We need an exhaust oil mist separator for the 150 L/s (540 m3/h) oil-sealed piston pumps our customers run. They blow oil haze into the workshop, and people are tired of breathing it and wiping it up. It's a can with a replaceable filter cartridge that stands upright on the pump's exhaust port, with a hose on top. Plan on 600 a year. I want no visible haze at the hose end, and at least 1,500 running hours from a cartridge.

The port faces up. It is flat, DN80, 150 mm across, with four M10 threaded holes on a 125 mm circle. The exhaust hose fits an 89 mm spigot and hangs from its own bracket. Customers stock G1/4 fittings and 8 mm tube, so use those for anything small that gets connected. Under the pipework we have 850 mm from the port face to the top of the spigot, and 450 mm across. Two people lift it into place, so keep it under 35 kg. Gas arrives at 5 to 80 C, carrying air, water vapour and mineral oil.

Some customers will forget to change the cartridge. Even then the pump must run at full flow with no more than 0.035 MPa gauge at its port, and the gas must still go up the hose, not into the room. Below 0.02 MPa everything has to go through the filter. The operator should be able to see when a change is due, without any electrics. One person should be able to do the change with ordinary hand tools, leaving the can on the pump. Caught oil has to run out by itself. The housing has to take our 0.05 MPa leak test without yielding.

The designer's answer:

**What the flow and the port demand**

The flow is 0.15 m3/s. Three cases size the separator: normal running with a part-loaded cartridge, full flow past a blocked one at no more than 0.035 MPa, and the 0.05 MPa leak test. The can stands on nothing but the port, so the inlet pipe is its spine.

An 88.9 x 3.2 steel tube suits the DN80 port. Its 82.5 bore gives 0.15 / 0.00535 = 28 m/s. The outlet is 88.9 tube too, which takes the hose directly.

**Catching haze in the space allowed**

A cartridge of knitted mesh catches coarse drops, but visible haze is much finer. That calls for coalescing glass microfibre at low speed. A plain wrapped sleeve is simplest, but even one 400 across and 400 long has only 0.5 m2, so gas crosses it at 0.3 m/s. Pleating puts 0.9 m2 into a cartridge of 230 x 270, at 0.17 m/s.

Gas could pass inward or outward. Inward flow leaves clean gas and fresh drops in the narrow space round the central pipe, at about 11 m/s. Outward flow releases them into the gap between cartridge and shell. With a 340 shell that gap is 53 wide and the gas rises at 3.2 m/s, so drops can run down a felt sleeve to the floor. A 280 shell would raise this to about 8 m/s. I choose outward flow and the 340 shell.

**A cartridge whose length is set by metal**

Two perforated galvanised tubes stand on the flat floors of drawn steel end caps and carry the clamp load. Media and felt are 3 shorter and sit in polyurethane, so they carry none. The outer tube also holds the pleats against pressure: 0.035 x 110 / 1, concentrated by 47/7 at the webs between slots, gives 26 MPa.

The lower cap has a conical hub that guides the cartridge onto the standpipe.

**Clamping without trusting the length**

The cover could press the cartridge down. But each 8 mm end gasket is squeezed only 1.5, so a cartridge 3 short would have no squeeze left. Instead a hand nut on a central M12 stud pulls a retaining plate down and follows a cartridge 5 long or short. The 3 mm of squeeze takes just under two turns at 1.75 pitch. I estimate 1.9 kN of clamp load.

Pressure under the plate adds 0.035 x 28,950 mm2 = 1.0 kN, so the stud sees about 3 kN. Its head bears under a 10 mm bridge welded across the standpipe. Bending there is 3,000 x 82 / 4 over 617 mm3, or 100 MPa. The standpipe closes the force loop down to the cartridge seat, so the cover and shell carry none of it.

The standpipe's two windows total 18,900 mm2, over three times its bore. Their sills lie 2 below the seat's face, so liquid that reaches the seat inside the cartridge runs back to the pump.

**A bypass big enough for the whole pump**

A small screw-in safety valve loses at once: a 25 mm bore would need 306 m/s. It would also vent to the room unless piped back. I put the valve in the retaining plate, where bypassed gas goes straight to the outlet.

Six 36 mm holes are covered by one 142 mm disc with two narrow rubber rings. The spring, at 7.3 N/mm and 50 compressed, gives 365 N. The disc's weight adds 6. Over 14,300 mm2 between the middles of the rings, that opens at 0.026 MPa. If the rings seal at their edges nearest the holes, it is 0.0275; at their far edges, 0.0245.

Full flow should need about 2.9 of lift, where the force is 392 N, or 0.0274 MPa. With losses in the passages I estimate 0.030 at the port. A skirt on the spring cap stops the disc at 5.

The nut carries the whole valve. A circlip keeps the plate on, so it lifts off in one piece without losing its setting. The nut is blind, which closes the leak path along the thread, and an O-ring seals its foot.

**Keeping the can flat and simple**

Dished ends would be lighter but need forming tools. Flat 6 mm plate is enough. Taking twice a solid plate's stress to allow for the central hole, the cover sees 2.48 x 0.05 x 185² / 6² = 118 MPa. The same sum for 4 mm gives 265, above S235's yield. The shell is 2 mm sheet.

Eight M6 screws hold the cover on a soft 5 mm gasket. At 0.05 MPa the gas takes about 0.67 kN of the 1.9 kN with which each screw presses the gasket.

**Reading it and draining it**

A 50 mm gauge taps the inlet pipe ahead of the cartridge. A red mark on its dial calls for the change at 0.020 MPa. A call at 0.025 would come only 0.001 below the nominal opening, half a fine division on the dial, and after the earliest valve has opened at 0.0245. The gauge's face stands 130 from the axis, inside the shell's outline and facing sideways. The drain stub ends flush with the floor's inner face. Below the seat the sump holds about 2.5 L, and an 8 mm tube leads the oil away.

**Making 600 a year**

- Flat plates and rings are laser cut from stock thickness. The shell is cut, rolled and seam welded.
- Pipes are sawn from stock tube. The inlet pipe is drilled and the standpipe milled, with round window ends.
- The inlet flange, retaining plate and relief disc are laser blanks finished by turning. The flange's seal groove is milled.
- The drain stub, gauge boss, spacer nut and spring cap are turned from bar. The two welded ones are S235, the others free-cutting steel.
- Support tubes are punched flat, rolled and welded. End caps are drawn in 1 mm sheet with generous radii.
- Gaskets are die cut from nitrile, and the drain sleeve from polyester felt. The relief spring is coiled and its ends are ground.
- Media, gauge, push-in fitting, tube, O-rings, circlip, stud, tommy bar and fasteners are bought.

The housing is powder coated after welding. The end caps, retaining plate, relief disc, spacer nut and spring cap are zinc plated.

**Order of assembly**

Seat, standpipe and bridge with its stud go onto the inlet pipe first, while there is access. Floor, drain stub, inlet flange and gauge boss follow, then shell and body flange. The outlet is welded to the cover. Both weldments are leak tested, then coated.

The cartridge is potted one end at a time, with a weight holding the tubes on the cap. The valve is closed up under an arbor press, clipped and tested. Then the cartridge goes in, the valve screws down by hand, and gasket and cover follow. Gauge, drain fitting, tube and inlet O-ring come last.

**Check against the brief**

- Flow of 150 L/s: passages are sized for it, at 28 m/s in the inlet. Clean pressure drop is to be tested.
- No visible haze: to be tested. Oil vapour passes through and may condense later.
- 1,500 hours: to be tested, up to the red mark at 0.020. I expect about 2,000 up to 0.025, and fewer up to the mark.
- Height 850: met, 742. Width 450: met, 392 at the cover gasket.
- Mass 35 kg: met, 31.5 kg.
- 0.035 MPa at full flow with a blocked cartridge: estimated 0.030 without the hose, to be tested. The hose's back pressure comes on top and has only 0.005 to fit in, so it must be worked out for the customers' longest hose before release.
- No bypass below 0.02 MPa: met by calculation, opening between 0.0245 and 0.0275. Even the earliest would need a spring 19% weak to open at 0.020. Each valve is tested.
- Leak test at 0.05 MPa: met by hand calculation. The cover sees 118 MPa. The body flange, taken as a free ring cut by its screw holes, sees 5,380 x 16 / (2π x 74) = 185 MPa, against a yield of 235. Every weldment is tested.
- Gas at 5 to 80 C: suits the steel, and the nitrile, which stands about 100. The polyurethane potting and drain tube in hot, wet oil are to be tested.
- Port, hose, G1/4 and 8 mm tube: met, with four 12 mm holes on 125 in a 150 flange, an 88.9 spigot, two G1/4 ports and an 8 mm push-in fitting. The four M10 port bolts aren't included.
- Change due, without electrics: met, if the gauge is read at full flow. The red mark at 0.020 MPa lies 0.0245 - 0.020 = 0.0045 below the earliest opening. That covers the 0.0025 by which a class 2.5 gauge may err, and leaves 0.002 for the spring's tolerance. Both must be written into the orders.
- Cartridge change: met for tools. The cover needs a 5 mm key and a 10 mm spanner, the clamp no tool. Room is to be tested: lifted straight out, the cartridge reaches 874 above the port, so under pipework at 850 it has to be tilted out. If a trial shows that it can't be, the inlet pipe must become at least 24 shorter.
- Oil runs out by itself: met, by gravity from a flush drain, if the tube falls all the way but for the trap it needs, and ends below the floor.
- Gas goes up the hose, not into the room: met at the relief valve, missed at the drain. The drain tube as modelled has no trap, so a little gas escapes there unless its end is kept under oil. Before release it must get an oil-filled trap, deep enough for the hose's back pressure at full flow: about 120 of oil for each 0.001 MPa. That pressure has to be worked out from the length and bends of the customers' hoses, and the trap shaped so that it can't siphon itself empty.

Three weak spots are my own trade-offs. The red mark at 0.020 MPa costs some of the 2,000 hours I expect, so the 1,500 must be tested to that reading, and a change left until the valve opens still lets mist past. The clamp has no fixed stop, so gasket squeeze depends on the operator counting two turns. That stays open: the count must be marked on the retaining plate, and the seal tested with a turn too few. Cartridges can't be washed.

design.py (build123d, millimetres) builds the pieces and their assembly, and ends with product, the parts list, where each made piece names the folder of its shop programs. Its other words: bodies: what moves as one, the first standing still; joins: how the copies of a body hold; joints: a tree, each at 0 in the pose drawn; holds_by: the pair that keeps a setting, or hand, or load; flexible: thin and springy; stops: copies that meet at the end of a range; springs: their two ends; order: each copy with the way it comes from, and how far; show: about six seconds of the product at work; stands: false if it is held, hung or bolted down; mounted: what a wall, door or bench holds; tube: a soft hose that may be pinched shut; part_of: the larger machine; in_place: wound, tied or threaded where it sits; yearly: how many are made in a year; spec: the ratings, loads, sizes and flows of such a product.

FILE: design.py
"""Exhaust oil mist separator for a 150 L/s oil-sealed vacuum pump."""
from math import atan, cos, degrees, radians, tan

from build123d import *


# Heights (_Z) run along the can's axis from the floor's outer face toward the outlet.
# The gauge points to +Y of that frame and the drain lies on +X.
LIGHT_T, PLATE_T = 5, 6
HEAVY_T, WELD_PLAY = 10, 0.4
EDGE = 0.5

# Can
SHELL_D, SHELL_L = 340, 420
SHELL_T = 2
SHELL_Z = PLATE_T / 2  # half-open corner for the floor weld
FLOOR_D = SHELL_D - 2 * SHELL_T - WELD_PLAY
RIM_Z = SHELL_Z + SHELL_L
COVER_D, SCREW_PCD, SCREWS, SCREW_HOLE, SCREW_L = 390, 370, 8, 7, 25
COVER_HOLES = SCREW_PCD, SCREWS, SCREW_HOLE
GASKET_D, GASKET_T, GASKET_FITTED = 392, 5, 4.3  # squeezed 14% by 1.9 kN a screw, about 2.5 Nm
GASKET_BORE = 352
COVER_Z = RIM_Z + GASKET_FITTED
OUTLET_L, OUTLET_WALL = 150, 2

# Inlet: for the pump's own flat DN80 exhaust port with four M10 on a 125 circle, which is not an ISO-F flange
PIPE_D, PIPE_WALL = 88.9, 3.2
PIPE_BORE, PIPE_HOLE = PIPE_D - 2 * PIPE_WALL, PIPE_D + WELD_PLAY
FLANGE_D, FLANGE_T, FLANGE_Z = 150, 10, -165
FLANGE_PCD, FLANGE_BOLTS, FLANGE_HOLE = 125, 4, 12
GROOVE_ID, GROOVE_OD = 92, 100
GROOVE_DEPTH, SOCKET_DEPTH = 2.4, 2
INLET_RING_BORE, INLET_CORD = 90, 3  # stretched 2% on the groove's inner wall, so that it stays in face down
PIPE_Z = FLANGE_Z + FLANGE_T - SOCKET_DEPTH

# Gauge and drain ports: G1/4 female, ISO 228
PORT_D, PORT_PITCH, PORT_CORE = 13.157, 1.337, 11.8
PORT_MOUTH, PORT_DEPTH, PORT_ENGAGED = 14, 14, 10
SPIGOT_D, SPIGOT_HOLE, SPIGOT_L = 15, 15.25, PLATE_T
BOSS_D, BOSS_L, GAUGE_Z = 18, 50, -83
STUB_D, STUB_L, DRAIN_R = 20, 30, 136
DRAIN_HOLE = 2 * DRAIN_R, 1, SPIGOT_HOLE

# Cartridge: both support tubes stand on the flat floors of the caps, and so set its length
SEAT_Z, SEAT_D = 36, 210  # powder and a rag reach under the seat
CARTRIDGE_D, CARTRIDGE_L = 230, 270
RING_OD, RING_ID, RING_T, RING_FITTED = 200, 184, 8, 6.5
CAP_T, CAP_H, CAP_R = 1, 15, 3
FUNNEL_D, FUNNEL_H, FUNNEL_ANGLE, CAP_HOLE = 112, 13, 45, 92  # a conical hub leads the cartridge onto the standpipe
LIP_D, LIP_H = 95, 10.6  # blunts the hole's edge, where fingers lift the cartridge
FUNNEL_SLOPE, FUNNEL_MITRE = tan(radians(FUNNEL_ANGLE)), CAP_T * tan(radians(FUNNEL_ANGLE / 2))
RESIN_H, SOFT_SHORT = 8, 1.5  # media and felt end short of the tubes and carry no clamp load
LAYER_L = CARTRIDGE_L - 2 * CAP_T
SOFT_L = LAYER_L - 2 * SOFT_SHORT
INNER_D, OUTER_D, SUPPORT_T, SLEEVE_T = 159, 221, 1, 3
SLOT_L, SLOT_W, SLOT_PITCH, SLOT_ROWS = 40, 5, 47, 7  # the end rows run out as notches, which pass the resin and drain the pleats
INNER_SLOTS, OUTER_SLOTS = 36, 50
PLEATS, MEDIA_T, MEDIA_PLAY = 64, 1.2, 0.5
SEAT_TOP = SEAT_Z + HEAVY_T
CARTRIDGE_Z = SEAT_TOP + RING_FITTED
CARTRIDGE_TOP = CARTRIDGE_Z + CARTRIDGE_L
LAYER_Z = CARTRIDGE_Z + CAP_T

# Standpipe: it ends below the upper cap, whose hole feeds the relief valve
STANDPIPE_Z, STANDPIPE_L = SEAT_Z + HEAVY_T / 2, 240  # butts on the inlet pipe inside the seat
PIPE_L = STANDPIPE_Z - PIPE_Z
WINDOW_L, WINDOW_W, SILL_DROP = 200, 50, 2  # the sills lie below the seat's face, so the dirty side drains back to the pump
WINDOW_AT = SEAT_TOP - SILL_DROP + WINDOW_L / 2 - STANDPIPE_Z
BRIDGE_D, BRIDGE_W, BRIDGE_SUNK = PIPE_BORE - WELD_PLAY, 50, 8  # sunk in the bore, which centres it and takes its welds
BRIDGE_Z = STANDPIPE_Z + STANDPIPE_L - BRIDGE_SUNK - HEAVY_T
STUD_D, STUD_PITCH, STUD_L, STUD_HOLE, STUD_AF = 12, 1.75, 80, 13, 18

# Clamp: the spacer nut follows a cartridge 5 mm long or short; two turns by hand past contact squeeze both gaskets 19%.
# Plate and relief valve are captive on it, and the valve's spring brakes it. Sizes ending in _AT run from its shoulder.
RETAINER_D, RETAINER_T, RETAINER_BORE, LEAD_IN, LEAD_ANGLE = 220, 9, 22, 1.8, 20
RETAINER_Z = CARTRIDGE_TOP + RING_FITTED
VALVE_Z = RETAINER_Z + RETAINER_T
SPACER_D, HEAD_D, HEAD_L, FOOT_D, FOOT_L = 28, 35, 18, RETAINER_BORE - 0.1, 14
NUT_MOUTH, NUT_CORE, NUT_THREAD_L, NUT_DRILLED = 15, 10.2, 28, 34  # blind, so that nothing leaks along the thread
NUT_RING_BORE, NUT_CORD, NUT_GROOVE_W, NUT_RING_AT = 18, 2.5, 3.3, -5
CLIP_BORE, CLIP_T, CLIP_GROOVE_W, CLIP_PLAY = 21, 1.2, 1.3, 0.4  # DIN 471 for a shaft of 22
CLIP_AT = -RETAINER_T - CLIP_PLAY - CLIP_GROOVE_W
TOMMY_D, TOMMY_L = 10, 120

# Relief valve: 372 N on the 14300 mm2 between its seals opens at 0.026 MPa; at 0.03 MPa it has lifted 3 mm and passes 150 L/s
RELIEF_PCD, RELIEF_PORTS, RELIEF_BORE, LIFT = 92, 6, 36, 5
RELIEF_HOLES = RELIEF_PCD, RELIEF_PORTS, RELIEF_BORE
DISC_D, GUIDE_BORE = 142, 29  # seat and stop let the disc tilt 3 degrees, and its bore is free to 9
FACING_D, FACING_W, FACING_T, REBATE = 36, 3, 3, 1
SPRING_D, SPRING_WIRE, SPRING_COILS, SPRING_FREE, SPRING_L = 53, 4.5, 5, 97, 47
SPRING_CAP_D, SPRING_CAP_T, SKIRT_D = 54, 4, 42
SKIRT_L = SPRING_L - LIFT
DISC_Z = VALVE_Z + FACING_T - REBATE
SPRING_Z = DISC_Z + LIGHT_T
SPRING_CAP_Z = SPRING_Z + SPRING_L
HEAD_AT = SPRING_CAP_Z + SPRING_CAP_T - VALVE_Z
TOMMY_AT = HEAD_AT + HEAD_L / 2

# Gauge, measured from the boss's mouth
STEM_L, STEM_AF, CASE_D, CASE_L, CASE_BORE = 12, 14, 49, 24, 46
BEZEL_D, BEZEL_L, LENS_T = 51, 10, 1.5
GAUGE_L = STEM_L + CASE_L
DIAL_AT, DIAL_T, ARBOR_D = GAUGE_L - 5, 1, 2
DIAL_SCREW_D, DIAL_SCREWS = 3.5, [(-3.5, -12), (3.5, -12)]
SCALE_R, SCALE_ZERO, SCALE_SWEEP, GAUGE_CLOCKED = 17.5, 225, 270, -15
TICKS, TICK_DEPTH = [(51, 2.5, 0.5), (11, 5, 0.8)], 0.7  # count, length and width of the fine and coarse ticks
MARK_L, MARK_W, MARK_T, MARK_AT = 5, 2, 0.3, SCALE_SWEEP * 0.2  # calls for a new cartridge at 0.02 of the scale's 0.1 MPa

# Push-in fitting, measured from the stub's mouth, and its tube
FITTING_AF, FITTING_HEX_L, FITTING_L, COLLET_D = 14, 7, 10, 10.5
RELEASE_D, RELEASE_T, RELEASE_TRAVEL, COLLET_L = 14, 3, 1.5, 4
GRAB_BORE, GRAB_T, GRAB_TEETH = 7.2, 0.4, 8
ORING_BORE, ORING_CORD, ORING_GROOVE_D, ORING_GROOVE_W, ORING_AT = 7.6, 1.5, 10.2, 2.2, -2
TUBE_D, TUBE_BORE, TUBE_STOP = 8, 5, -5
TUBE_COIL = [(96, 180, 128), (17, 248, 90), (-101, 263, 56), (-183, 144, 25), (-134, 46, 15), (8, 5, 4),
             (86, 26, 4), (171, 169, 4), (0, 347, 4), (-194, 184, 4), (-89, 28, 4), (69, 29, 4)]

TILT = degrees(atan((GASKET_D - SHELL_D) / 2 / SHELL_L))
POSE = Pos(0, 0, SHELL_D / 2 * cos(radians(TILT))) * Rot(90 - TILT, 0, 0) * Pos(0, 0, -SHELL_Z)
FLIP, ACROSS = Rot(180, 0, 0), Rot(0, 90, 0)
BOSS_PLACE = POSE * Pos(0, PIPE_D / 2 + BOSS_L, GAUGE_Z) * Rot(-90, 0, 0)
GAUGE_PLACE = BOSS_PLACE * Rot(0, 0, 180 + GAUGE_CLOCKED)
DRAIN_PLACE = POSE * Pos(DRAIN_R, 0, -STUB_L) * FLIP
ON_BASE = (Align.CENTER, Align.CENTER, Align.MIN)
HANGING = (Align.CENTER, Align.CENTER, Align.MAX)


def at(z, x=0, y=0):
    return POSE * Pos(x, y, z)


def point(place, z=0):
    return list((place * Pos(0, 0, z)).position)


def end_edges(part):
    edges = part.edges().sort_by(Axis.Z)
    return [edges[0], edges[-1]]


def ring(outside, bore, height, holes=None):
    """A ring or tube standing on z = 0; holes is (circle, count, diameter)."""
    with BuildPart() as part:
        with BuildSketch():
            Circle(outside / 2)
            Circle(bore / 2, mode=Mode.SUBTRACT)
            if holes:
                circle, count, diameter = holes
                with PolarLocations(circle / 2, count):
                    Circle(diameter / 2, mode=Mode.SUBTRACT)
        extrude(amount=height)
    return part.part


def hexagon(flats, height):
    """A hexagon standing on z = 0 with its corners turned off."""
    with BuildPart() as part:
        Cylinder(flats * 0.58, height, align=ON_BASE)
        chamfer(part.edges().filter_by(GeomType.CIRCLE), flats * 0.07)
        with BuildSketch():
            RegularPolygon(flats / 2, 6, major_radius=False)
        extrude(amount=height, mode=Mode.INTERSECT)
    return part.part


def o_ring(bore, cord):
    with BuildPart() as part:
        Torus((bore + cord) / 2, cord / 2)
    return part.part


def make_shell():
    return ring(SHELL_D, SHELL_D - 2 * SHELL_T, SHELL_L)


def make_floor():
    return ring(FLOOR_D, PIPE_HOLE, PLATE_T, DRAIN_HOLE)


def make_body_flange():
    return ring(COVER_D, SHELL_D + WELD_PLAY, LIGHT_T, COVER_HOLES)


def make_cover_gasket():
    return ring(GASKET_D, GASKET_BORE, GASKET_T, COVER_HOLES)


def make_cover():
    return ring(COVER_D, PIPE_HOLE, PLATE_T, COVER_HOLES)


def make_outlet():
    return ring(PIPE_D, PIPE_D - 2 * OUTLET_WALL, OUTLET_L)


def make_inlet_pipe():
    with BuildPart() as part:
        add(ring(PIPE_D, PIPE_BORE, PIPE_L))
        with BuildSketch(Plane.XZ), Locations((0, GAUGE_Z - PIPE_Z)):
            Circle(SPIGOT_HOLE / 2)
        extrude(amount=-PIPE_D, mode=Mode.SUBTRACT)
    return part.part


def make_standpipe():
    with BuildPart() as part:
        add(ring(PIPE_D, PIPE_BORE, STANDPIPE_L))
        with BuildSketch(Plane.XZ), Locations((0, WINDOW_AT)):
            SlotOverall(WINDOW_L, WINDOW_W, rotation=90)
        extrude(amount=PIPE_D, both=True, mode=Mode.SUBTRACT)
    return part.part


def make_inlet_flange():
    with BuildPart() as part:
        add(ring(FLANGE_D, PIPE_BORE, FLANGE_T))
        chamfer(part.edges().filter_by(GeomType.CIRCLE), EDGE)
        add(ring(GROOVE_OD, GROOVE_ID, GROOVE_DEPTH), mode=Mode.SUBTRACT)
        with Locations((0, 0, FLANGE_T)):
            Hole(PIPE_HOLE / 2, SOCKET_DEPTH)
        with PolarLocations(FLANGE_PCD / 2, FLANGE_BOLTS):
            Hole(FLANGE_HOLE / 2)
    return part.part


def port(outside, length):
    """A weld socket with a G1/4 mouth at z = 0 and a locating spigot at its foot."""
    with BuildPart() as part:
        Cylinder(outside / 2, length, align=HANGING)
        Cylinder(SPIGOT_D / 2, length + SPIGOT_L, align=HANGING)
        chamfer(end_edges(part), EDGE)
        CounterSinkHole(PORT_CORE / 2, PORT_MOUTH / 2, counter_sink_angle=90)
        Hole(PORT_D / 2, PORT_DEPTH)
    return part.part


def make_gauge_boss():
    return port(BOSS_D, BOSS_L)


def make_drain_stub():
    return port(STUB_D, STUB_L)


def make_cartridge_seat():
    return ring(SEAT_D, PIPE_HOLE, HEAVY_T)


def make_bridge():
    with BuildPart() as part:
        with BuildSketch():
            Circle(BRIDGE_D / 2)
            Rectangle(2 * BRIDGE_D, BRIDGE_W, mode=Mode.INTERSECT)
            Circle(STUD_HOLE / 2, mode=Mode.SUBTRACT)
        extrude(amount=HEAVY_T)
    return part.part


def make_end_cap(trimmed=True):
    """A drawn trough for the resin, round a conical hub whose top is trimmed away."""
    rim, foot, top = CARTRIDGE_D / 2, FUNNEL_D / 2, FUNNEL_D / 2 - FUNNEL_H / FUNNEL_SLOPE
    corner, root, crown = (rim - CAP_T, CAP_T), (foot + FUNNEL_MITRE, CAP_T), (top + FUNNEL_MITRE, FUNNEL_H + CAP_T)
    with BuildPart() as part:
        with BuildSketch(Plane.XZ) as section:
            Polygon((rim, 0), (rim, CAP_H), (rim - CAP_T, CAP_H), corner, root, crown,
                    (0, FUNNEL_H + CAP_T), (0, FUNNEL_H), (top, FUNNEL_H), (foot, 0), align=None)
            for bends, radius in ([corner, root, (top, FUNNEL_H)], CAP_R), ([(rim, 0), (foot, 0), crown], CAP_R + CAP_T):
                fillet([section.vertices().sort_by_distance(bend)[0] for bend in bends], radius)
        revolve(axis=Axis.Z)
        if trimmed:
            with Locations((0, 0, CAP_H)):
                CounterBoreHole(CAP_HOLE / 2, LIP_D / 2, CAP_H - LIP_H)
    return part.part


def support_tube(outside, columns):
    """Perforated sheet rolled to a tube; the seam lies between two columns, on +X."""
    with BuildPart() as column:
        with BuildSketch(Plane.YZ.offset(outside / 2)), Locations((0, LAYER_L / 2)):
            with GridLocations(0, SLOT_PITCH, 1, SLOT_ROWS):
                SlotOverall(SLOT_L, SLOT_W, rotation=90)
        extrude(amount=2 * SUPPORT_T, both=True)
    with BuildPart() as part:
        add(ring(outside, outside - 2 * SUPPORT_T, LAYER_L))
        with PolarLocations(0, columns, start_angle=180 / columns):
            add(column.part, mode=Mode.SUBTRACT)
    return part.part


def make_inner_support():
    return support_tube(INNER_D, INNER_SLOTS)


def make_outer_support():
    return support_tube(OUTER_D, OUTER_SLOTS)


def make_filter_media():
    inset = MEDIA_PLAY + MEDIA_T / 2
    folds = (OUTER_D / 2 - SUPPORT_T - inset, INNER_D / 2 + inset)
    zigzag = [Vector(folds[k % 2], 0).rotate(Axis.Z, 180 * k / PLEATS) for k in range(2 * PLEATS)]
    with BuildPart() as part:
        with BuildSketch():
            star = Polygon(*zigzag, align=None, mode=Mode.PRIVATE)
            offset(star, MEDIA_T / 2, mode=Mode.ADD)
            offset(star, -MEDIA_T / 2, mode=Mode.SUBTRACT)
        extrude(amount=SOFT_L)
    return part.part


def make_drain_sleeve():
    return ring(OUTER_D + 2 * SLEEVE_T, OUTER_D, SOFT_L)


def make_potting():
    """Resin in the end cap's trough, with the ends of all four layers set into it."""
    hub = FUNNEL_D / 2 + FUNNEL_MITRE
    with BuildPart() as part:
        Cylinder(CARTRIDGE_D / 2 - CAP_T, RESIN_H, align=ON_BASE)
        Cone(hub, hub - RESIN_H / FUNNEL_SLOPE, RESIN_H, align=ON_BASE, mode=Mode.SUBTRACT)
        fillet(part.edges().group_by(Axis.Z)[0], CAP_R)
        for outside, columns in (OUTER_D, OUTER_SLOTS), (INNER_D, INNER_SLOTS):
            with BuildSketch():
                Circle(outside / 2)
                Circle(outside / 2 - SUPPORT_T, mode=Mode.SUBTRACT)
                with PolarLocations(outside / 2, columns, start_angle=180 / columns):
                    Rectangle(4 * SUPPORT_T, SLOT_W, mode=Mode.SUBTRACT)
            extrude(amount=RESIN_H, mode=Mode.SUBTRACT)
        with Locations((0, 0, SOFT_SHORT)):
            add([make_drain_sleeve(), make_filter_media()], mode=Mode.SUBTRACT)
    return part.part


def make_cartridge_gasket():
    return ring(RING_OD, RING_ID, RING_T)


def make_retaining_plate():
    """Its upper face is turned as the valve's seat, and its bore has a lead-in for the nut's O-ring."""
    with BuildPart() as part:
        add(ring(RETAINER_D, RETAINER_BORE, RETAINER_T, RELIEF_HOLES))
        with Locations((0, 0, RETAINER_T)):
            CounterSinkHole(RETAINER_BORE / 2, RETAINER_BORE / 2 + LEAD_IN * tan(radians(LEAD_ANGLE)), counter_sink_angle=2 * LEAD_ANGLE)
    return part.part


def make_spacer_nut():
    """A blind hand nut: its shoulder clamps the retaining plate, its shank guides the relief disc and its head sets the spring."""
    with BuildPart() as part:
        Cylinder(SPACER_D / 2, HEAD_AT, align=ON_BASE)
        with Locations((0, 0, TOMMY_AT)):
            Cylinder(HEAD_D / 2, HEAD_L)
        Cylinder(FOOT_D / 2, FOOT_L, align=HANGING)
        chamfer(end_edges(part), EDGE)
        with Locations((0, 0, NUT_RING_AT - NUT_GROOVE_W / 2)):
            add(ring(SPACER_D, NUT_RING_BORE, NUT_GROOVE_W), mode=Mode.SUBTRACT)
        with Locations((0, 0, CLIP_AT)):
            add(ring(SPACER_D, CLIP_BORE, CLIP_GROOVE_W), mode=Mode.SUBTRACT)
        with Locations(Pos(0, 0, -FOOT_L) * FLIP):
            CounterSinkHole(STUD_D / 2, NUT_MOUTH / 2, NUT_THREAD_L, counter_sink_angle=90)
            Hole(NUT_CORE / 2, NUT_DRILLED)
        with Locations(Pos(0, 0, TOMMY_AT) * ACROSS):
            Hole(TOMMY_D / 2)
    return part.part


def make_tommy_bar():
    """Three grooves swell its middle third, which grips in a drilled hole."""
    with BuildPart() as part:
        Cylinder(TOMMY_D / 2, TOMMY_L)
        fillet(end_edges(part), 1)
        Cylinder(TOMMY_D / 2 + 0.05, TOMMY_L / 3)
    return part.part


def make_circlip():
    with BuildPart() as part:
        with BuildSketch():
            with Locations((-0.6, 0)):
                Circle(CLIP_BORE / 2 + 2.2)
            with PolarLocations(CLIP_BORE / 2 + 2, 2, -14, 28, endpoint=True):
                Circle(2.2)
                Circle(1, mode=Mode.SUBTRACT)
            Circle(CLIP_BORE / 2, mode=Mode.SUBTRACT)
            Rectangle(CLIP_BORE, 2, align=(Align.MIN, Align.CENTER), mode=Mode.SUBTRACT)
        extrude(amount=CLIP_T)
    return part.part


def make_relief_disc():
    """Two turned rebates locate its facing rings."""
    with BuildPart() as part:
        add(ring(DISC_D, GUIDE_BORE, LIGHT_T))
        add(ring(DISC_D, DISC_D - 2 * FACING_W, REBATE), mode=Mode.SUBTRACT)
        Hole(FACING_D / 2, REBATE)
    return part.part


def make_outer_facing():
    return ring(DISC_D, DISC_D - 2 * FACING_W, FACING_T)


def make_inner_facing():
    return ring(FACING_D, FACING_D - 2 * FACING_W, FACING_T)


def make_relief_spring():
    return ring(SPRING_D, SPRING_D - 2 * SPRING_WIRE, SPRING_L)


def make_spring_cap():
    """Its skirt centres the spring and stops the disc at full lift."""
    with BuildPart() as part:
        Cylinder(SPRING_CAP_D / 2, SPRING_CAP_T, align=ON_BASE)
        Cylinder(SKIRT_D / 2, SKIRT_L, align=HANGING)
        chamfer(end_edges(part), EDGE)
        Hole(GUIDE_BORE / 2)
    return part.part


def make_stud():
    with BuildPart() as part:
        add(hexagon(STUD_AF, 7.5))
        Cylinder(STUD_D / 2, STUD_L, align=HANGING)
    return part.part


def make_cover_screw():
    with BuildPart() as part:
        Cylinder(5, 6, align=ON_BASE)
        Cylinder(3, SCREW_L, align=HANGING)
        chamfer(end_edges(part), EDGE)
        with BuildSketch(Plane.XY.offset(6)):
            RegularPolygon(2.5, 6, major_radius=False)
        extrude(amount=-3.3, mode=Mode.SUBTRACT)
    return part.part


def make_cover_nut():
    with BuildPart() as part:
        add(hexagon(10, 5.2))
        Hole(3)
    return part.part


def make_gauge_stem():
    with BuildPart() as part:
        Box(STEM_AF, STEM_AF, STEM_L, align=ON_BASE)
        Cylinder(PORT_D / 2, PORT_ENGAGED, align=HANGING)
        Cylinder(1.5, PORT_ENGAGED, align=HANGING, mode=Mode.SUBTRACT)
    return part.part


def make_gauge_case():
    with BuildPart() as part:
        with Locations((0, 0, GAUGE_L)):
            Cylinder(CASE_D / 2, CASE_L, align=HANGING)
            Cylinder(BEZEL_D / 2, BEZEL_L, align=HANGING)
            fillet(end_edges(part), 2)
            Hole(CASE_BORE / 2, GAUGE_L - DIAL_AT + DIAL_T)
            Hole(ARBOR_D / 2 + 0.05, CASE_L / 2)
        with BuildSketch(Plane.XY.offset(DIAL_AT - DIAL_T)), Locations(*DIAL_SCREWS):
            Circle(DIAL_SCREW_D / 2)
        extrude(amount=DIAL_T + EDGE)
    return part.part


def make_gauge_dial():
    with BuildPart() as part:
        with BuildSketch():
            Circle(CASE_BORE / 2)
            Circle(ARBOR_D * 0.75, mode=Mode.SUBTRACT)
            with Locations(*DIAL_SCREWS):
                Circle(DIAL_SCREW_D / 2, mode=Mode.SUBTRACT)
        extrude(amount=-DIAL_T)
        with BuildSketch():
            for ticks, length, width in TICKS:
                with PolarLocations(SCALE_R, ticks, SCALE_ZERO - SCALE_SWEEP, SCALE_SWEEP, endpoint=True):
                    Rectangle(length, width)
        extrude(amount=-TICK_DEPTH, mode=Mode.SUBTRACT)
    return part.part


def make_gauge_mark():
    with BuildPart() as part:
        with Locations((SCALE_R, 0, 0)):
            Box(MARK_L, MARK_W, MARK_T, align=ON_BASE)
    return part.part


def make_gauge_pointer():
    with BuildPart() as part:
        with BuildSketch(Plane.XY.offset(1)):
            Polygon((-8, -1.5), (SCALE_R, -0.25), (SCALE_R, 0.25), (-8, 1.5), align=None)
            Circle(2.2)
        extrude(amount=0.6)
        with Locations((0, 0, 1)):
            Cylinder(ARBOR_D / 2, 8, align=HANGING)
    return part.part


def make_gauge_window():
    with BuildPart() as part:
        Cylinder(CASE_BORE / 2, LENS_T, align=HANGING)
    return part.part


def make_fitting():
    with BuildPart() as part:
        add(hexagon(FITTING_AF, FITTING_HEX_L))
        Cylinder(FITTING_AF / 2 - 0.2, FITTING_L, align=ON_BASE)
        Cylinder(PORT_D / 2, PORT_ENGAGED, align=HANGING)
        with Locations((0, 0, FITTING_L)):
            CounterBoreHole(3, TUBE_D / 2, FITTING_L - TUBE_STOP)
            Hole(COLLET_D / 2 + 0.05, COLLET_L + RELEASE_TRAVEL)
        Cylinder(COLLET_D / 2, GRAB_T, align=ON_BASE, mode=Mode.SUBTRACT)
        with Locations((0, 0, ORING_AT)):
            Cylinder(ORING_GROOVE_D / 2, ORING_GROOVE_W, mode=Mode.SUBTRACT)
    return part.part


def make_grab_ring():
    with BuildPart() as part:
        with BuildSketch():
            Circle(COLLET_D / 2)
            Circle(GRAB_BORE / 2, mode=Mode.SUBTRACT)
            with PolarLocations(TUBE_D / 2, GRAB_TEETH):
                Rectangle(1.5, 0.4, mode=Mode.SUBTRACT)
        extrude(amount=GRAB_T)
    return part.part


def make_release_ring():
    with BuildPart() as part:
        Cylinder(RELEASE_D / 2, RELEASE_T, align=ON_BASE)
        fillet(part.edges().sort_by(Axis.Z)[-1], 1)
        Cylinder(COLLET_D / 2, COLLET_L + RELEASE_TRAVEL, align=HANGING)
        Hole(TUBE_D / 2 + 0.1)
    return part.part


def make_return_tube():
    start, free = Vector(point(DRAIN_PLACE, TUBE_STOP)), Vector(point(DRAIN_PLACE, 2 * FITTING_L))
    with BuildPart() as part:
        with BuildLine() as path:
            run = Line(start, free)
            for place in TUBE_COIL:
                run = TangentArc(run @ 1, place, tangent=run % 1)
        with BuildSketch(Plane(start, z_dir=free - start)):
            Circle(TUBE_D / 2)
            Circle(TUBE_BORE / 2, mode=Mode.SUBTRACT)
        sweep(path=path.wire())
    return part.part


if __name__ == "__main__":
    end_cap, potting, cartridge_gasket = make_end_cap(), make_potting(), make_cartridge_gasket()
    cover_screw, cover_nut = make_cover_screw(), make_cover_nut()
    cartridge_ends = [at(CARTRIDGE_Z), at(CARTRIDGE_TOP) * FLIP]
    screw_places = PolarLocations(SCREW_PCD / 2, SCREWS).locations
    assembly = Compound(children=[
        at(PIPE_Z) * make_inlet_pipe(),  # Inlet pipe-1
        at(FLANGE_Z) * Rot(0, 0, 180 / FLANGE_BOLTS) * make_inlet_flange(),  # Inlet flange-1
        at(FLANGE_Z + GROOVE_DEPTH - INLET_CORD / 2) * o_ring(INLET_RING_BORE, INLET_CORD),  # Inlet O-ring-1
        at(0) * make_floor(),  # Floor-1
        at(SHELL_Z) * Rot(0, 0, -90) * make_shell(),  # Shell-1
        at(RIM_Z - LIGHT_T) * make_body_flange(),  # Body flange-1
        BOSS_PLACE * make_gauge_boss(),  # Gauge boss-1
        DRAIN_PLACE * make_drain_stub(),  # Drain stub-1
        at(SEAT_Z) * make_cartridge_seat(),  # Cartridge seat-1
        at(STANDPIPE_Z) * make_standpipe(),  # Standpipe-1
        at(BRIDGE_Z) * make_bridge(),  # Bridge-1
        at(BRIDGE_Z) * FLIP * make_stud(),  # Stud-1
        *[end * end_cap for end in cartridge_ends],  # End cap
        *[end * Pos(0, 0, CAP_T) * potting for end in cartridge_ends],  # Potting
        *[end * Pos(0, 0, -RING_T) * cartridge_gasket for end in cartridge_ends],  # Cartridge gasket
        at(LAYER_Z) * make_inner_support(),  # Inner support-1
        at(LAYER_Z + SOFT_SHORT) * make_filter_media(),  # Filter media-1
        at(LAYER_Z) * make_outer_support(),  # Outer support-1
        at(LAYER_Z + SOFT_SHORT) * make_drain_sleeve(),  # Drain sleeve-1
        at(RETAINER_Z) * make_retaining_plate(),  # Retaining plate-1
        at(VALVE_Z) * make_spacer_nut(),  # Spacer nut-1
        at(VALVE_Z + TOMMY_AT) * ACROSS * make_tommy_bar(),  # Tommy bar-1
        at(VALVE_Z + NUT_RING_AT) * o_ring(NUT_RING_BORE, NUT_CORD),  # Nut O-ring-1
        at(VALVE_Z + CLIP_AT) * make_circlip(),  # Circlip-1
        at(VALVE_Z) * make_outer_facing(),  # Outer disc facing-1
        at(VALVE_Z) * make_inner_facing(),  # Inner disc facing-1
        at(DISC_Z) * make_relief_disc(),  # Relief disc-1
        at(SPRING_Z) * make_relief_spring(),  # Relief spring-1
        at(SPRING_CAP_Z) * make_spring_cap(),  # Spring cap-1
        at((RIM_Z + COVER_Z - GASKET_T) / 2) * make_cover_gasket(),  # Cover gasket-1
        at(COVER_Z) * make_cover(),  # Cover-1
        at(COVER_Z) * make_outlet(),  # Outlet-1
        *[at(COVER_Z + PLATE_T) * place * cover_screw for place in screw_places],  # Cover screw
        *[at(RIM_Z - LIGHT_T) * place * FLIP * cover_nut for place in screw_places],  # Cover nut
        GAUGE_PLACE * make_gauge_stem(),  # Gauge stem-1
        GAUGE_PLACE * make_gauge_case(),  # Gauge case-1
        GAUGE_PLACE * Pos(0, 0, DIAL_AT) * make_gauge_dial(),  # Gauge dial-1
        GAUGE_PLACE * Pos(0, 0, DIAL_AT) * Rot(0, 0, SCALE_ZERO - MARK_AT) * make_gauge_mark(),  # Gauge mark-1
        GAUGE_PLACE * Pos(0, 0, DIAL_AT) * Rot(0, 0, SCALE_ZERO) * make_gauge_pointer(),  # Gauge pointer-1
        GAUGE_PLACE * Pos(0, 0, GAUGE_L - EDGE) * make_gauge_window(),  # Gauge window-1
        DRAIN_PLACE * make_fitting(),  # Push-in fitting-1
        DRAIN_PLACE * make_grab_ring(),  # Grab ring-1
        DRAIN_PLACE * Pos(0, 0, ORING_AT) * o_ring(ORING_BORE, ORING_CORD),  # Tube seal-1
        DRAIN_PLACE * Pos(0, 0, FITTING_L + RELEASE_TRAVEL) * make_release_ring(),  # Release ring-1
        Location() * make_return_tube(),  # Return tube-1
    ])

UP, DOWN, OUT = (list(Plane(place).z_dir) for place in (POSE, DRAIN_PLACE, BOSS_PLACE))
STEEL, FREE_CUTTING, GALVANISED = "mild steel S235", "free-cutting steel 11SMnPb30", "galvanised steel DX51D"
NITRILE = "rubber NBR"  # 40 Shore A: harder sheet overloads bridge and cover. Gaskets are drawn at their free thickness
GREY = "#8f8c86 paint"  # powder coat
GAUGE = "Bourdon pressure gauge 50 mm, 0 to 0.1 MPa, red mark at 0.02 MPa, back entry R1/4 with thread sealant"
FITTING = "straight push-in fitting for 8 mm tube, R1/4 with thread sealant"
PORT_THREAD = {"d": PORT_D, "pitch": PORT_PITCH, "from": [0, 0, 0]}
FEMALE = [{**PORT_THREAD, "male": False, "to": [0, 0, -PORT_DEPTH]}]
MALE = [{**PORT_THREAD, "male": True, "to": [0, 0, -PORT_ENGAGED]}]  # R1/4 tapers 1 in 16
LAYERS = ["Inner support-1", "Filter media-1", "Outer support-1", "Drain sleeve-1"]
FACINGS = ["Outer disc facing-1", "Inner disc facing-1"]

product = {
    "name": "Vacuum pump exhaust oil mist separator",
    "yearly": 600,
    "pieces": {
        "Inlet pipe": {"folder": "inlet_pipe", "material": STEEL, "finish": GREY},
        "Inlet flange": {"folder": "inlet_flange", "material": STEEL, "finish": GREY},
        "Floor": {"folder": "floor", "material": STEEL, "finish": GREY},
        "Shell": {"folder": "shell", "material": STEEL, "finish": GREY},
        "Body flange": {"folder": "body_flange", "material": STEEL, "finish": GREY},
        "Gauge boss": {"folder": "gauge_boss", "material": STEEL, "finish": GREY, "threads": FEMALE},
        "Drain stub": {"folder": "drain_stub", "material": STEEL, "finish": GREY, "threads": FEMALE},
        "Cartridge seat": {"folder": "cartridge_seat", "material": STEEL, "finish": GREY},
        "Standpipe": {"folder": "standpipe", "material": STEEL, "finish": GREY},
        "Bridge": {"folder": "bridge", "material": STEEL, "finish": GREY},
        "Cover": {"folder": "cover", "material": STEEL, "finish": GREY},
        "Outlet": {"folder": "outlet", "material": STEEL, "finish": GREY},
        "Cover gasket": {"folder": "cover_gasket", "material": NITRILE, "finish": "black rubber"},
        "End cap": {"folder": "end_cap", "material": "steel DC01", "finish": "zinc steel"},
        "Potting": {"folder": "potting", "material": "cast polyurethane", "finish": "#d9c58a plastic"},
        "Inner support": {"folder": "inner_support", "material": GALVANISED, "finish": "zinc steel"},
        "Outer support": {"folder": "outer_support", "material": GALVANISED, "finish": "zinc steel"},
        "Drain sleeve": {"folder": "drain_sleeve", "material": "felt", "finish": "white felt"},  # oil-repelling polyester
        "Cartridge gasket": {"folder": "cartridge_gasket", "material": NITRILE, "finish": "black rubber"},
        "Retaining plate": {"folder": "retaining_plate", "material": STEEL, "finish": "zinc steel"},
        "Spacer nut": {"folder": "spacer_nut", "material": FREE_CUTTING, "finish": "zinc steel",
                       "threads": [{"male": False, "d": STUD_D, "pitch": STUD_PITCH, "from": [0, 0, -FOOT_L], "to": [0, 0, NUT_THREAD_L - FOOT_L]}]},
        "Relief disc": {"folder": "relief_disc", "material": STEEL, "finish": "zinc steel"},
        "Outer disc facing": {"folder": "outer_facing", "material": NITRILE, "finish": "black rubber"},
        "Inner disc facing": {"folder": "inner_facing", "material": NITRILE, "finish": "black rubber"},
        "Relief spring": {"folder": "relief_spring", "material": "spring steel", "finish": "blackened steel"},  # phosphated
        "Spring cap": {"folder": "spring_cap", "material": FREE_CUTTING, "finish": "zinc steel"},
        "Filter media": {"bought": "pleated borosilicate microfibre coalescing filter media, 0.9 m2", "material": "glass fibre felt", "finish": "#f0ead8 felt", "grams": 190},
        "Stud": {"bought": f"ISO4017 M12x{STUD_L}", "material": "stainless steel 304", "finish": "stainless steel"},
        "Tommy bar": {"bought": f"centre-grooved pin ISO 8742 {TOMMY_D} x {TOMMY_L}, zinc plated", "material": "steel", "finish": "zinc steel", "grams": 74},
        "Circlip": {"bought": f"circlip DIN 471 {RETAINER_BORE} x {CLIP_T}, phosphated", "material": "spring steel", "finish": "blackened steel", "grams": 1.5, "flexible": True},
        "Nut O-ring": {"bought": f"ORING {NUT_RING_BORE}x{NUT_CORD}", "material": NITRILE},
        "Inlet O-ring": {"bought": f"ORING {INLET_RING_BORE}x{INLET_CORD}", "material": NITRILE},
        "Cover screw": {"bought": f"ISO4762 M6x{SCREW_L}", "finish": "blackened steel"},
        "Cover nut": {"bought": "ISO4032 M6", "finish": "blackened steel"},  # fitted with removable thread lock
        "Gauge stem": {"bought": GAUGE, "material": "brass", "finish": "brass", "grams": 30, "threads": MALE},
        "Gauge case": {"bought": GAUGE, "material": "steel", "finish": "chrome", "grams": 50},
        "Gauge dial": {"bought": GAUGE, "material": "aluminium", "finish": "white paint", "grams": 4},
        "Gauge mark": {"bought": GAUGE, "material": "aluminium", "finish": "#c0201a paint", "grams": 0.01},
        "Gauge pointer": {"bought": GAUGE, "material": "aluminium", "finish": "black paint", "grams": 0.2},
        "Gauge window": {"bought": GAUGE, "material": "acrylic", "finish": "clear", "grams": 3},
        "Push-in fitting": {"bought": FITTING, "material": "brass", "finish": "brass", "grams": 16, "threads": MALE},
        "Grab ring": {"bought": FITTING, "material": "stainless spring steel 301", "finish": "stainless steel", "grams": 0.1, "flexible": True},
        "Tube seal": {"bought": FITTING, "material": NITRILE, "finish": "black rubber", "grams": 0.1},
        "Release ring": {"bought": FITTING, "material": "acetal (POM)", "finish": "#1a2f9c plastic", "grams": 1},
        "Return tube": {"bought": "polyurethane tube 8 x 5, 2 m", "material": "TPU", "finish": "clear", "tube": TUBE_D, "grams": 75},
    },
    "bodies": {"housing": [], "relief disc": ["Relief disc-1", *FACINGS], "pointer": ["Gauge pointer-1"], "release ring": ["Release ring-1"]},
    "joins": [
        # MIG welds in a jig, gas-tight all round except at standpipe, bridge and stud; beads are not drawn
        *[[copy, "Inlet pipe-1", "weld"] for copy in ("Cartridge seat-1", "Floor-1", "Gauge boss-1", "Inlet flange-1")],
        ["Standpipe-1", "Cartridge seat-1", "weld"],  # two fillets between the windows, which leave the sills open
        ["Bridge-1", "Standpipe-1", "weld"],  # a 4.5 fillet at each end, inside the bore
        ["Stud-1", "Bridge-1", "weld"],  # the head bears under the bridge, and is welded against turning with 309L filler
        ["Drain stub-1", "Floor-1", "weld"],
        ["Shell-1", "Floor-1", "weld"],
        ["Body flange-1", "Shell-1", "weld"],
        ["Outlet-1", "Cover-1", "weld"],
        *[[f"Potting-{n}", copy, "glue"] for n in (1, 2) for copy in (f"End cap-{n}", *LAYERS)],
        *[[f"Cartridge gasket-{n}", f"End cap-{n}", "glue"] for n in (1, 2)],
        *[[copy, "Relief disc-1", "glue"] for copy in FACINGS],
        ["Tommy bar-1", "Spacer nut-1", "press"],
        ["Inlet O-ring-1", "Inlet flange-1", "press"],  # by its own stretch
        ["Grab ring-1", "Return tube-1", "clamp"],  # its teeth bite the tube until the release ring spreads them
    ],
    "joints": [
        {"name": "relief", "type": "slide", "on": "housing", "moves": "relief disc", "at": point(POSE, SPRING_Z), "axis": UP, "range": [0, LIFT]},
        {"name": "reading", "type": "hinge", "on": "housing", "moves": "pointer", "at": point(GAUGE_PLACE, DIAL_AT),
         "axis": list(-Vector(OUT)), "range": [0, SCALE_SWEEP], "holds_by": "load"},  # the Bourdon tube drives and returns it
        {"name": "release", "type": "slide", "on": "housing", "moves": "release ring", "at": point(DRAIN_PLACE, FITTING_L),
         "axis": UP, "range": [0, RELEASE_TRAVEL], "holds_by": ["Release ring-1", "Push-in fitting-1"]},  # captive, and sprung back by the grab ring
    ],
    "stops": [
        {"joint": "relief", "at": 0, "between": ["Outer disc facing-1", "Retaining plate-1"]},
        {"joint": "relief", "at": LIFT, "between": ["Relief disc-1", "Spring cap-1"]},
        {"joint": "release", "at": RELEASE_TRAVEL, "between": ["Release ring-1", "Push-in fitting-1"]},
    ],
    "springs": [{"copy": "Relief spring-1", "from": ["relief disc", point(POSE, SPRING_Z)], "to": ["housing", point(POSE, SPRING_CAP_Z)]}],
    "order": [
        {"put": ["Inlet pipe-1"]},
        {"put": ["Cartridge seat-1"], "from": UP, "travel": 20},
        {"put": ["Standpipe-1"], "from": UP, "travel": 20},
        {"group": "bridge", "steps": [{"put": ["Bridge-1"]}, {"put": ["Stud-1"], "from": DOWN, "travel": STUD_L}]},
        {"put": ["@bridge"], "from": UP, "travel": 30},
        {"put": ["Floor-1"], "from": DOWN, "travel": 180},
        {"put": ["Drain stub-1"], "from": DOWN, "travel": 20},
        {"put": ["Inlet flange-1"], "from": DOWN, "travel": 20},
        {"put": ["Gauge boss-1"], "from": OUT, "travel": 20},
        {"put": ["Shell-1"], "from": UP, "travel": SHELL_L},
        {"put": ["Body flange-1"], "from": UP, "travel": 20},
        {"group": "cover", "steps": [{"put": ["Cover-1"]}, {"put": ["Outlet-1"], "from": UP, "travel": 20}]},
        # Both weldments are leak tested and coated here.
        # The cartridge is potted one end at a time, that end down, with a weight holding the tubes on the cap's floor
        {"group": "top cap", "steps": [{"put": ["End cap-2"]}, {"put": ["Potting-2"], "in_place": "poured"}]},
        {"group": "cartridge", "steps": [
            {"put": ["End cap-1"]},
            {"put": ["Potting-1"], "in_place": "poured"},
            *[{"put": [layer], "from": UP, "travel": CARTRIDGE_L} for layer in LAYERS],
            {"put": ["@top cap"], "from": UP, "travel": 30},
            {"put": ["Cartridge gasket-1"], "from": DOWN, "travel": 20},
            {"put": ["Cartridge gasket-2"], "from": UP, "travel": 20}]},
        {"put": ["@cartridge"], "from": UP, "travel": SHELL_L},
        {"group": "disc", "steps": [{"put": ["Relief disc-1"]}, {"put": FACINGS, "from": DOWN, "travel": 20}]},
        # The valve is closed up under an arbor press, clipped and tested; it stays together in service.
        {"group": "valve", "steps": [
            {"put": ["Spacer nut-1"]},
            {"put": ["Tommy bar-1"], "from": [1, 0, 0], "travel": TOMMY_L},
            *[{"put": [copy], "from": DOWN, "travel": 100} for copy in
              ("Spring cap-1", "Relief spring-1", "@disc", "Nut O-ring-1", "Retaining plate-1", "Circlip-1")]]},
        *[{"put": [copy], "from": UP, "travel": 120} for copy in ("@valve", "Cover gasket-1", "@cover")],
        {"put": [f"Cover screw-{n + 1}" for n in range(SCREWS)], "from": UP, "travel": 30},
        {"put": [f"Cover nut-{n + 1}" for n in range(SCREWS)], "from": DOWN, "travel": 20},
        {"put": ["Gauge stem-1", "Gauge case-1", "Gauge dial-1", "Gauge mark-1", "Gauge pointer-1", "Gauge window-1"], "from": OUT, "travel": 30},
        {"put": ["Push-in fitting-1", "Tube seal-1", "Grab ring-1", "Release ring-1"], "from": DOWN, "travel": 30},
        {"put": ["Return tube-1"], "from": DOWN, "travel": 30},
        {"put": ["Inlet O-ring-1"], "from": DOWN, "travel": 10},
    ],
    "show": [
        {"move": {"reading": 70}, "seconds": 2},
        {"move": {"reading": 81, "relief": 3}, "seconds": 1.5},
        {"move": {"reading": 70, "relief": 0}, "seconds": 1.5},
        {"move": {"reading": 0}, "seconds": 1},
    ],
    "stands": False,
    "mounted": ["Inlet flange-1"],
    "part_of": "oil-sealed rotary piston vacuum pump, 150 L/s",
    "spec": {
        "mates": [["Inlet flange-1", f"PCD {FLANGE_PCD}"], ["Gauge boss-1", "G1/4"], ["Drain stub-1", "G1/4"],
                  ["Outlet-1", f"tube {PIPE_D}", point(POSE, COVER_Z + OUTLET_L), UP]],  # for a 3 1/2 inch exhaust hose
        "bar": 0.3,
        "range_c": [5, 80],
        "celsius": [5, 80],
        "hot": {"Inlet pipe-1": 80, "Standpipe-1": 80},  # the pump's discharge temperature
        "grams": 31500,
        "meets": ["air", "water vapour", "mineral oil mist"],
        "wetted": ["Inlet flange-1", "Inlet O-ring-1", "Inlet pipe-1", "Gauge boss-1", "Gauge stem-1", "Cartridge seat-1", "Standpipe-1", "Bridge-1", "Stud-1",
                   *LAYERS, *[f"{piece}-{n}" for piece in ("End cap", "Potting", "Cartridge gasket") for n in (1, 2)],
                   "Retaining plate-1", "Spacer nut-1", "Tommy bar-1", "Nut O-ring-1", "Circlip-1", "Relief disc-1", *FACINGS, "Relief spring-1",
                   "Spring cap-1", "Floor-1", "Shell-1", "Body flange-1", "Cover gasket-1", "Cover-1", "Outlet-1",
                   "Drain stub-1", "Push-in fitting-1", "Tube seal-1", "Return tube-1"],
        "loads": [{"in": "Shell-1", "bar": 0.5},  # the leak test
                  {"on": "Outlet-1", "newtons": 300, "way": OUT, "at": point(POSE, COVER_Z + OUTLET_L)}],
        "work": [{"drive": "relief", "by": "fluid", "out": "relief", "travel": LIFT}],
        "flows": [
            {"of": "air with oil mist", "bar": 0.3, "in": point(POSE, FLANGE_Z + 5), "out": point(POSE, COVER_Z + OUTLET_L - 5)},
            {"of": "mineral oil", "bar": 0.05, "in": point(at(PLATE_T + 5, DRAIN_R)), "out": point(DRAIN_PLACE, FITTING_L), "bore": 4},
        ],
    },
}
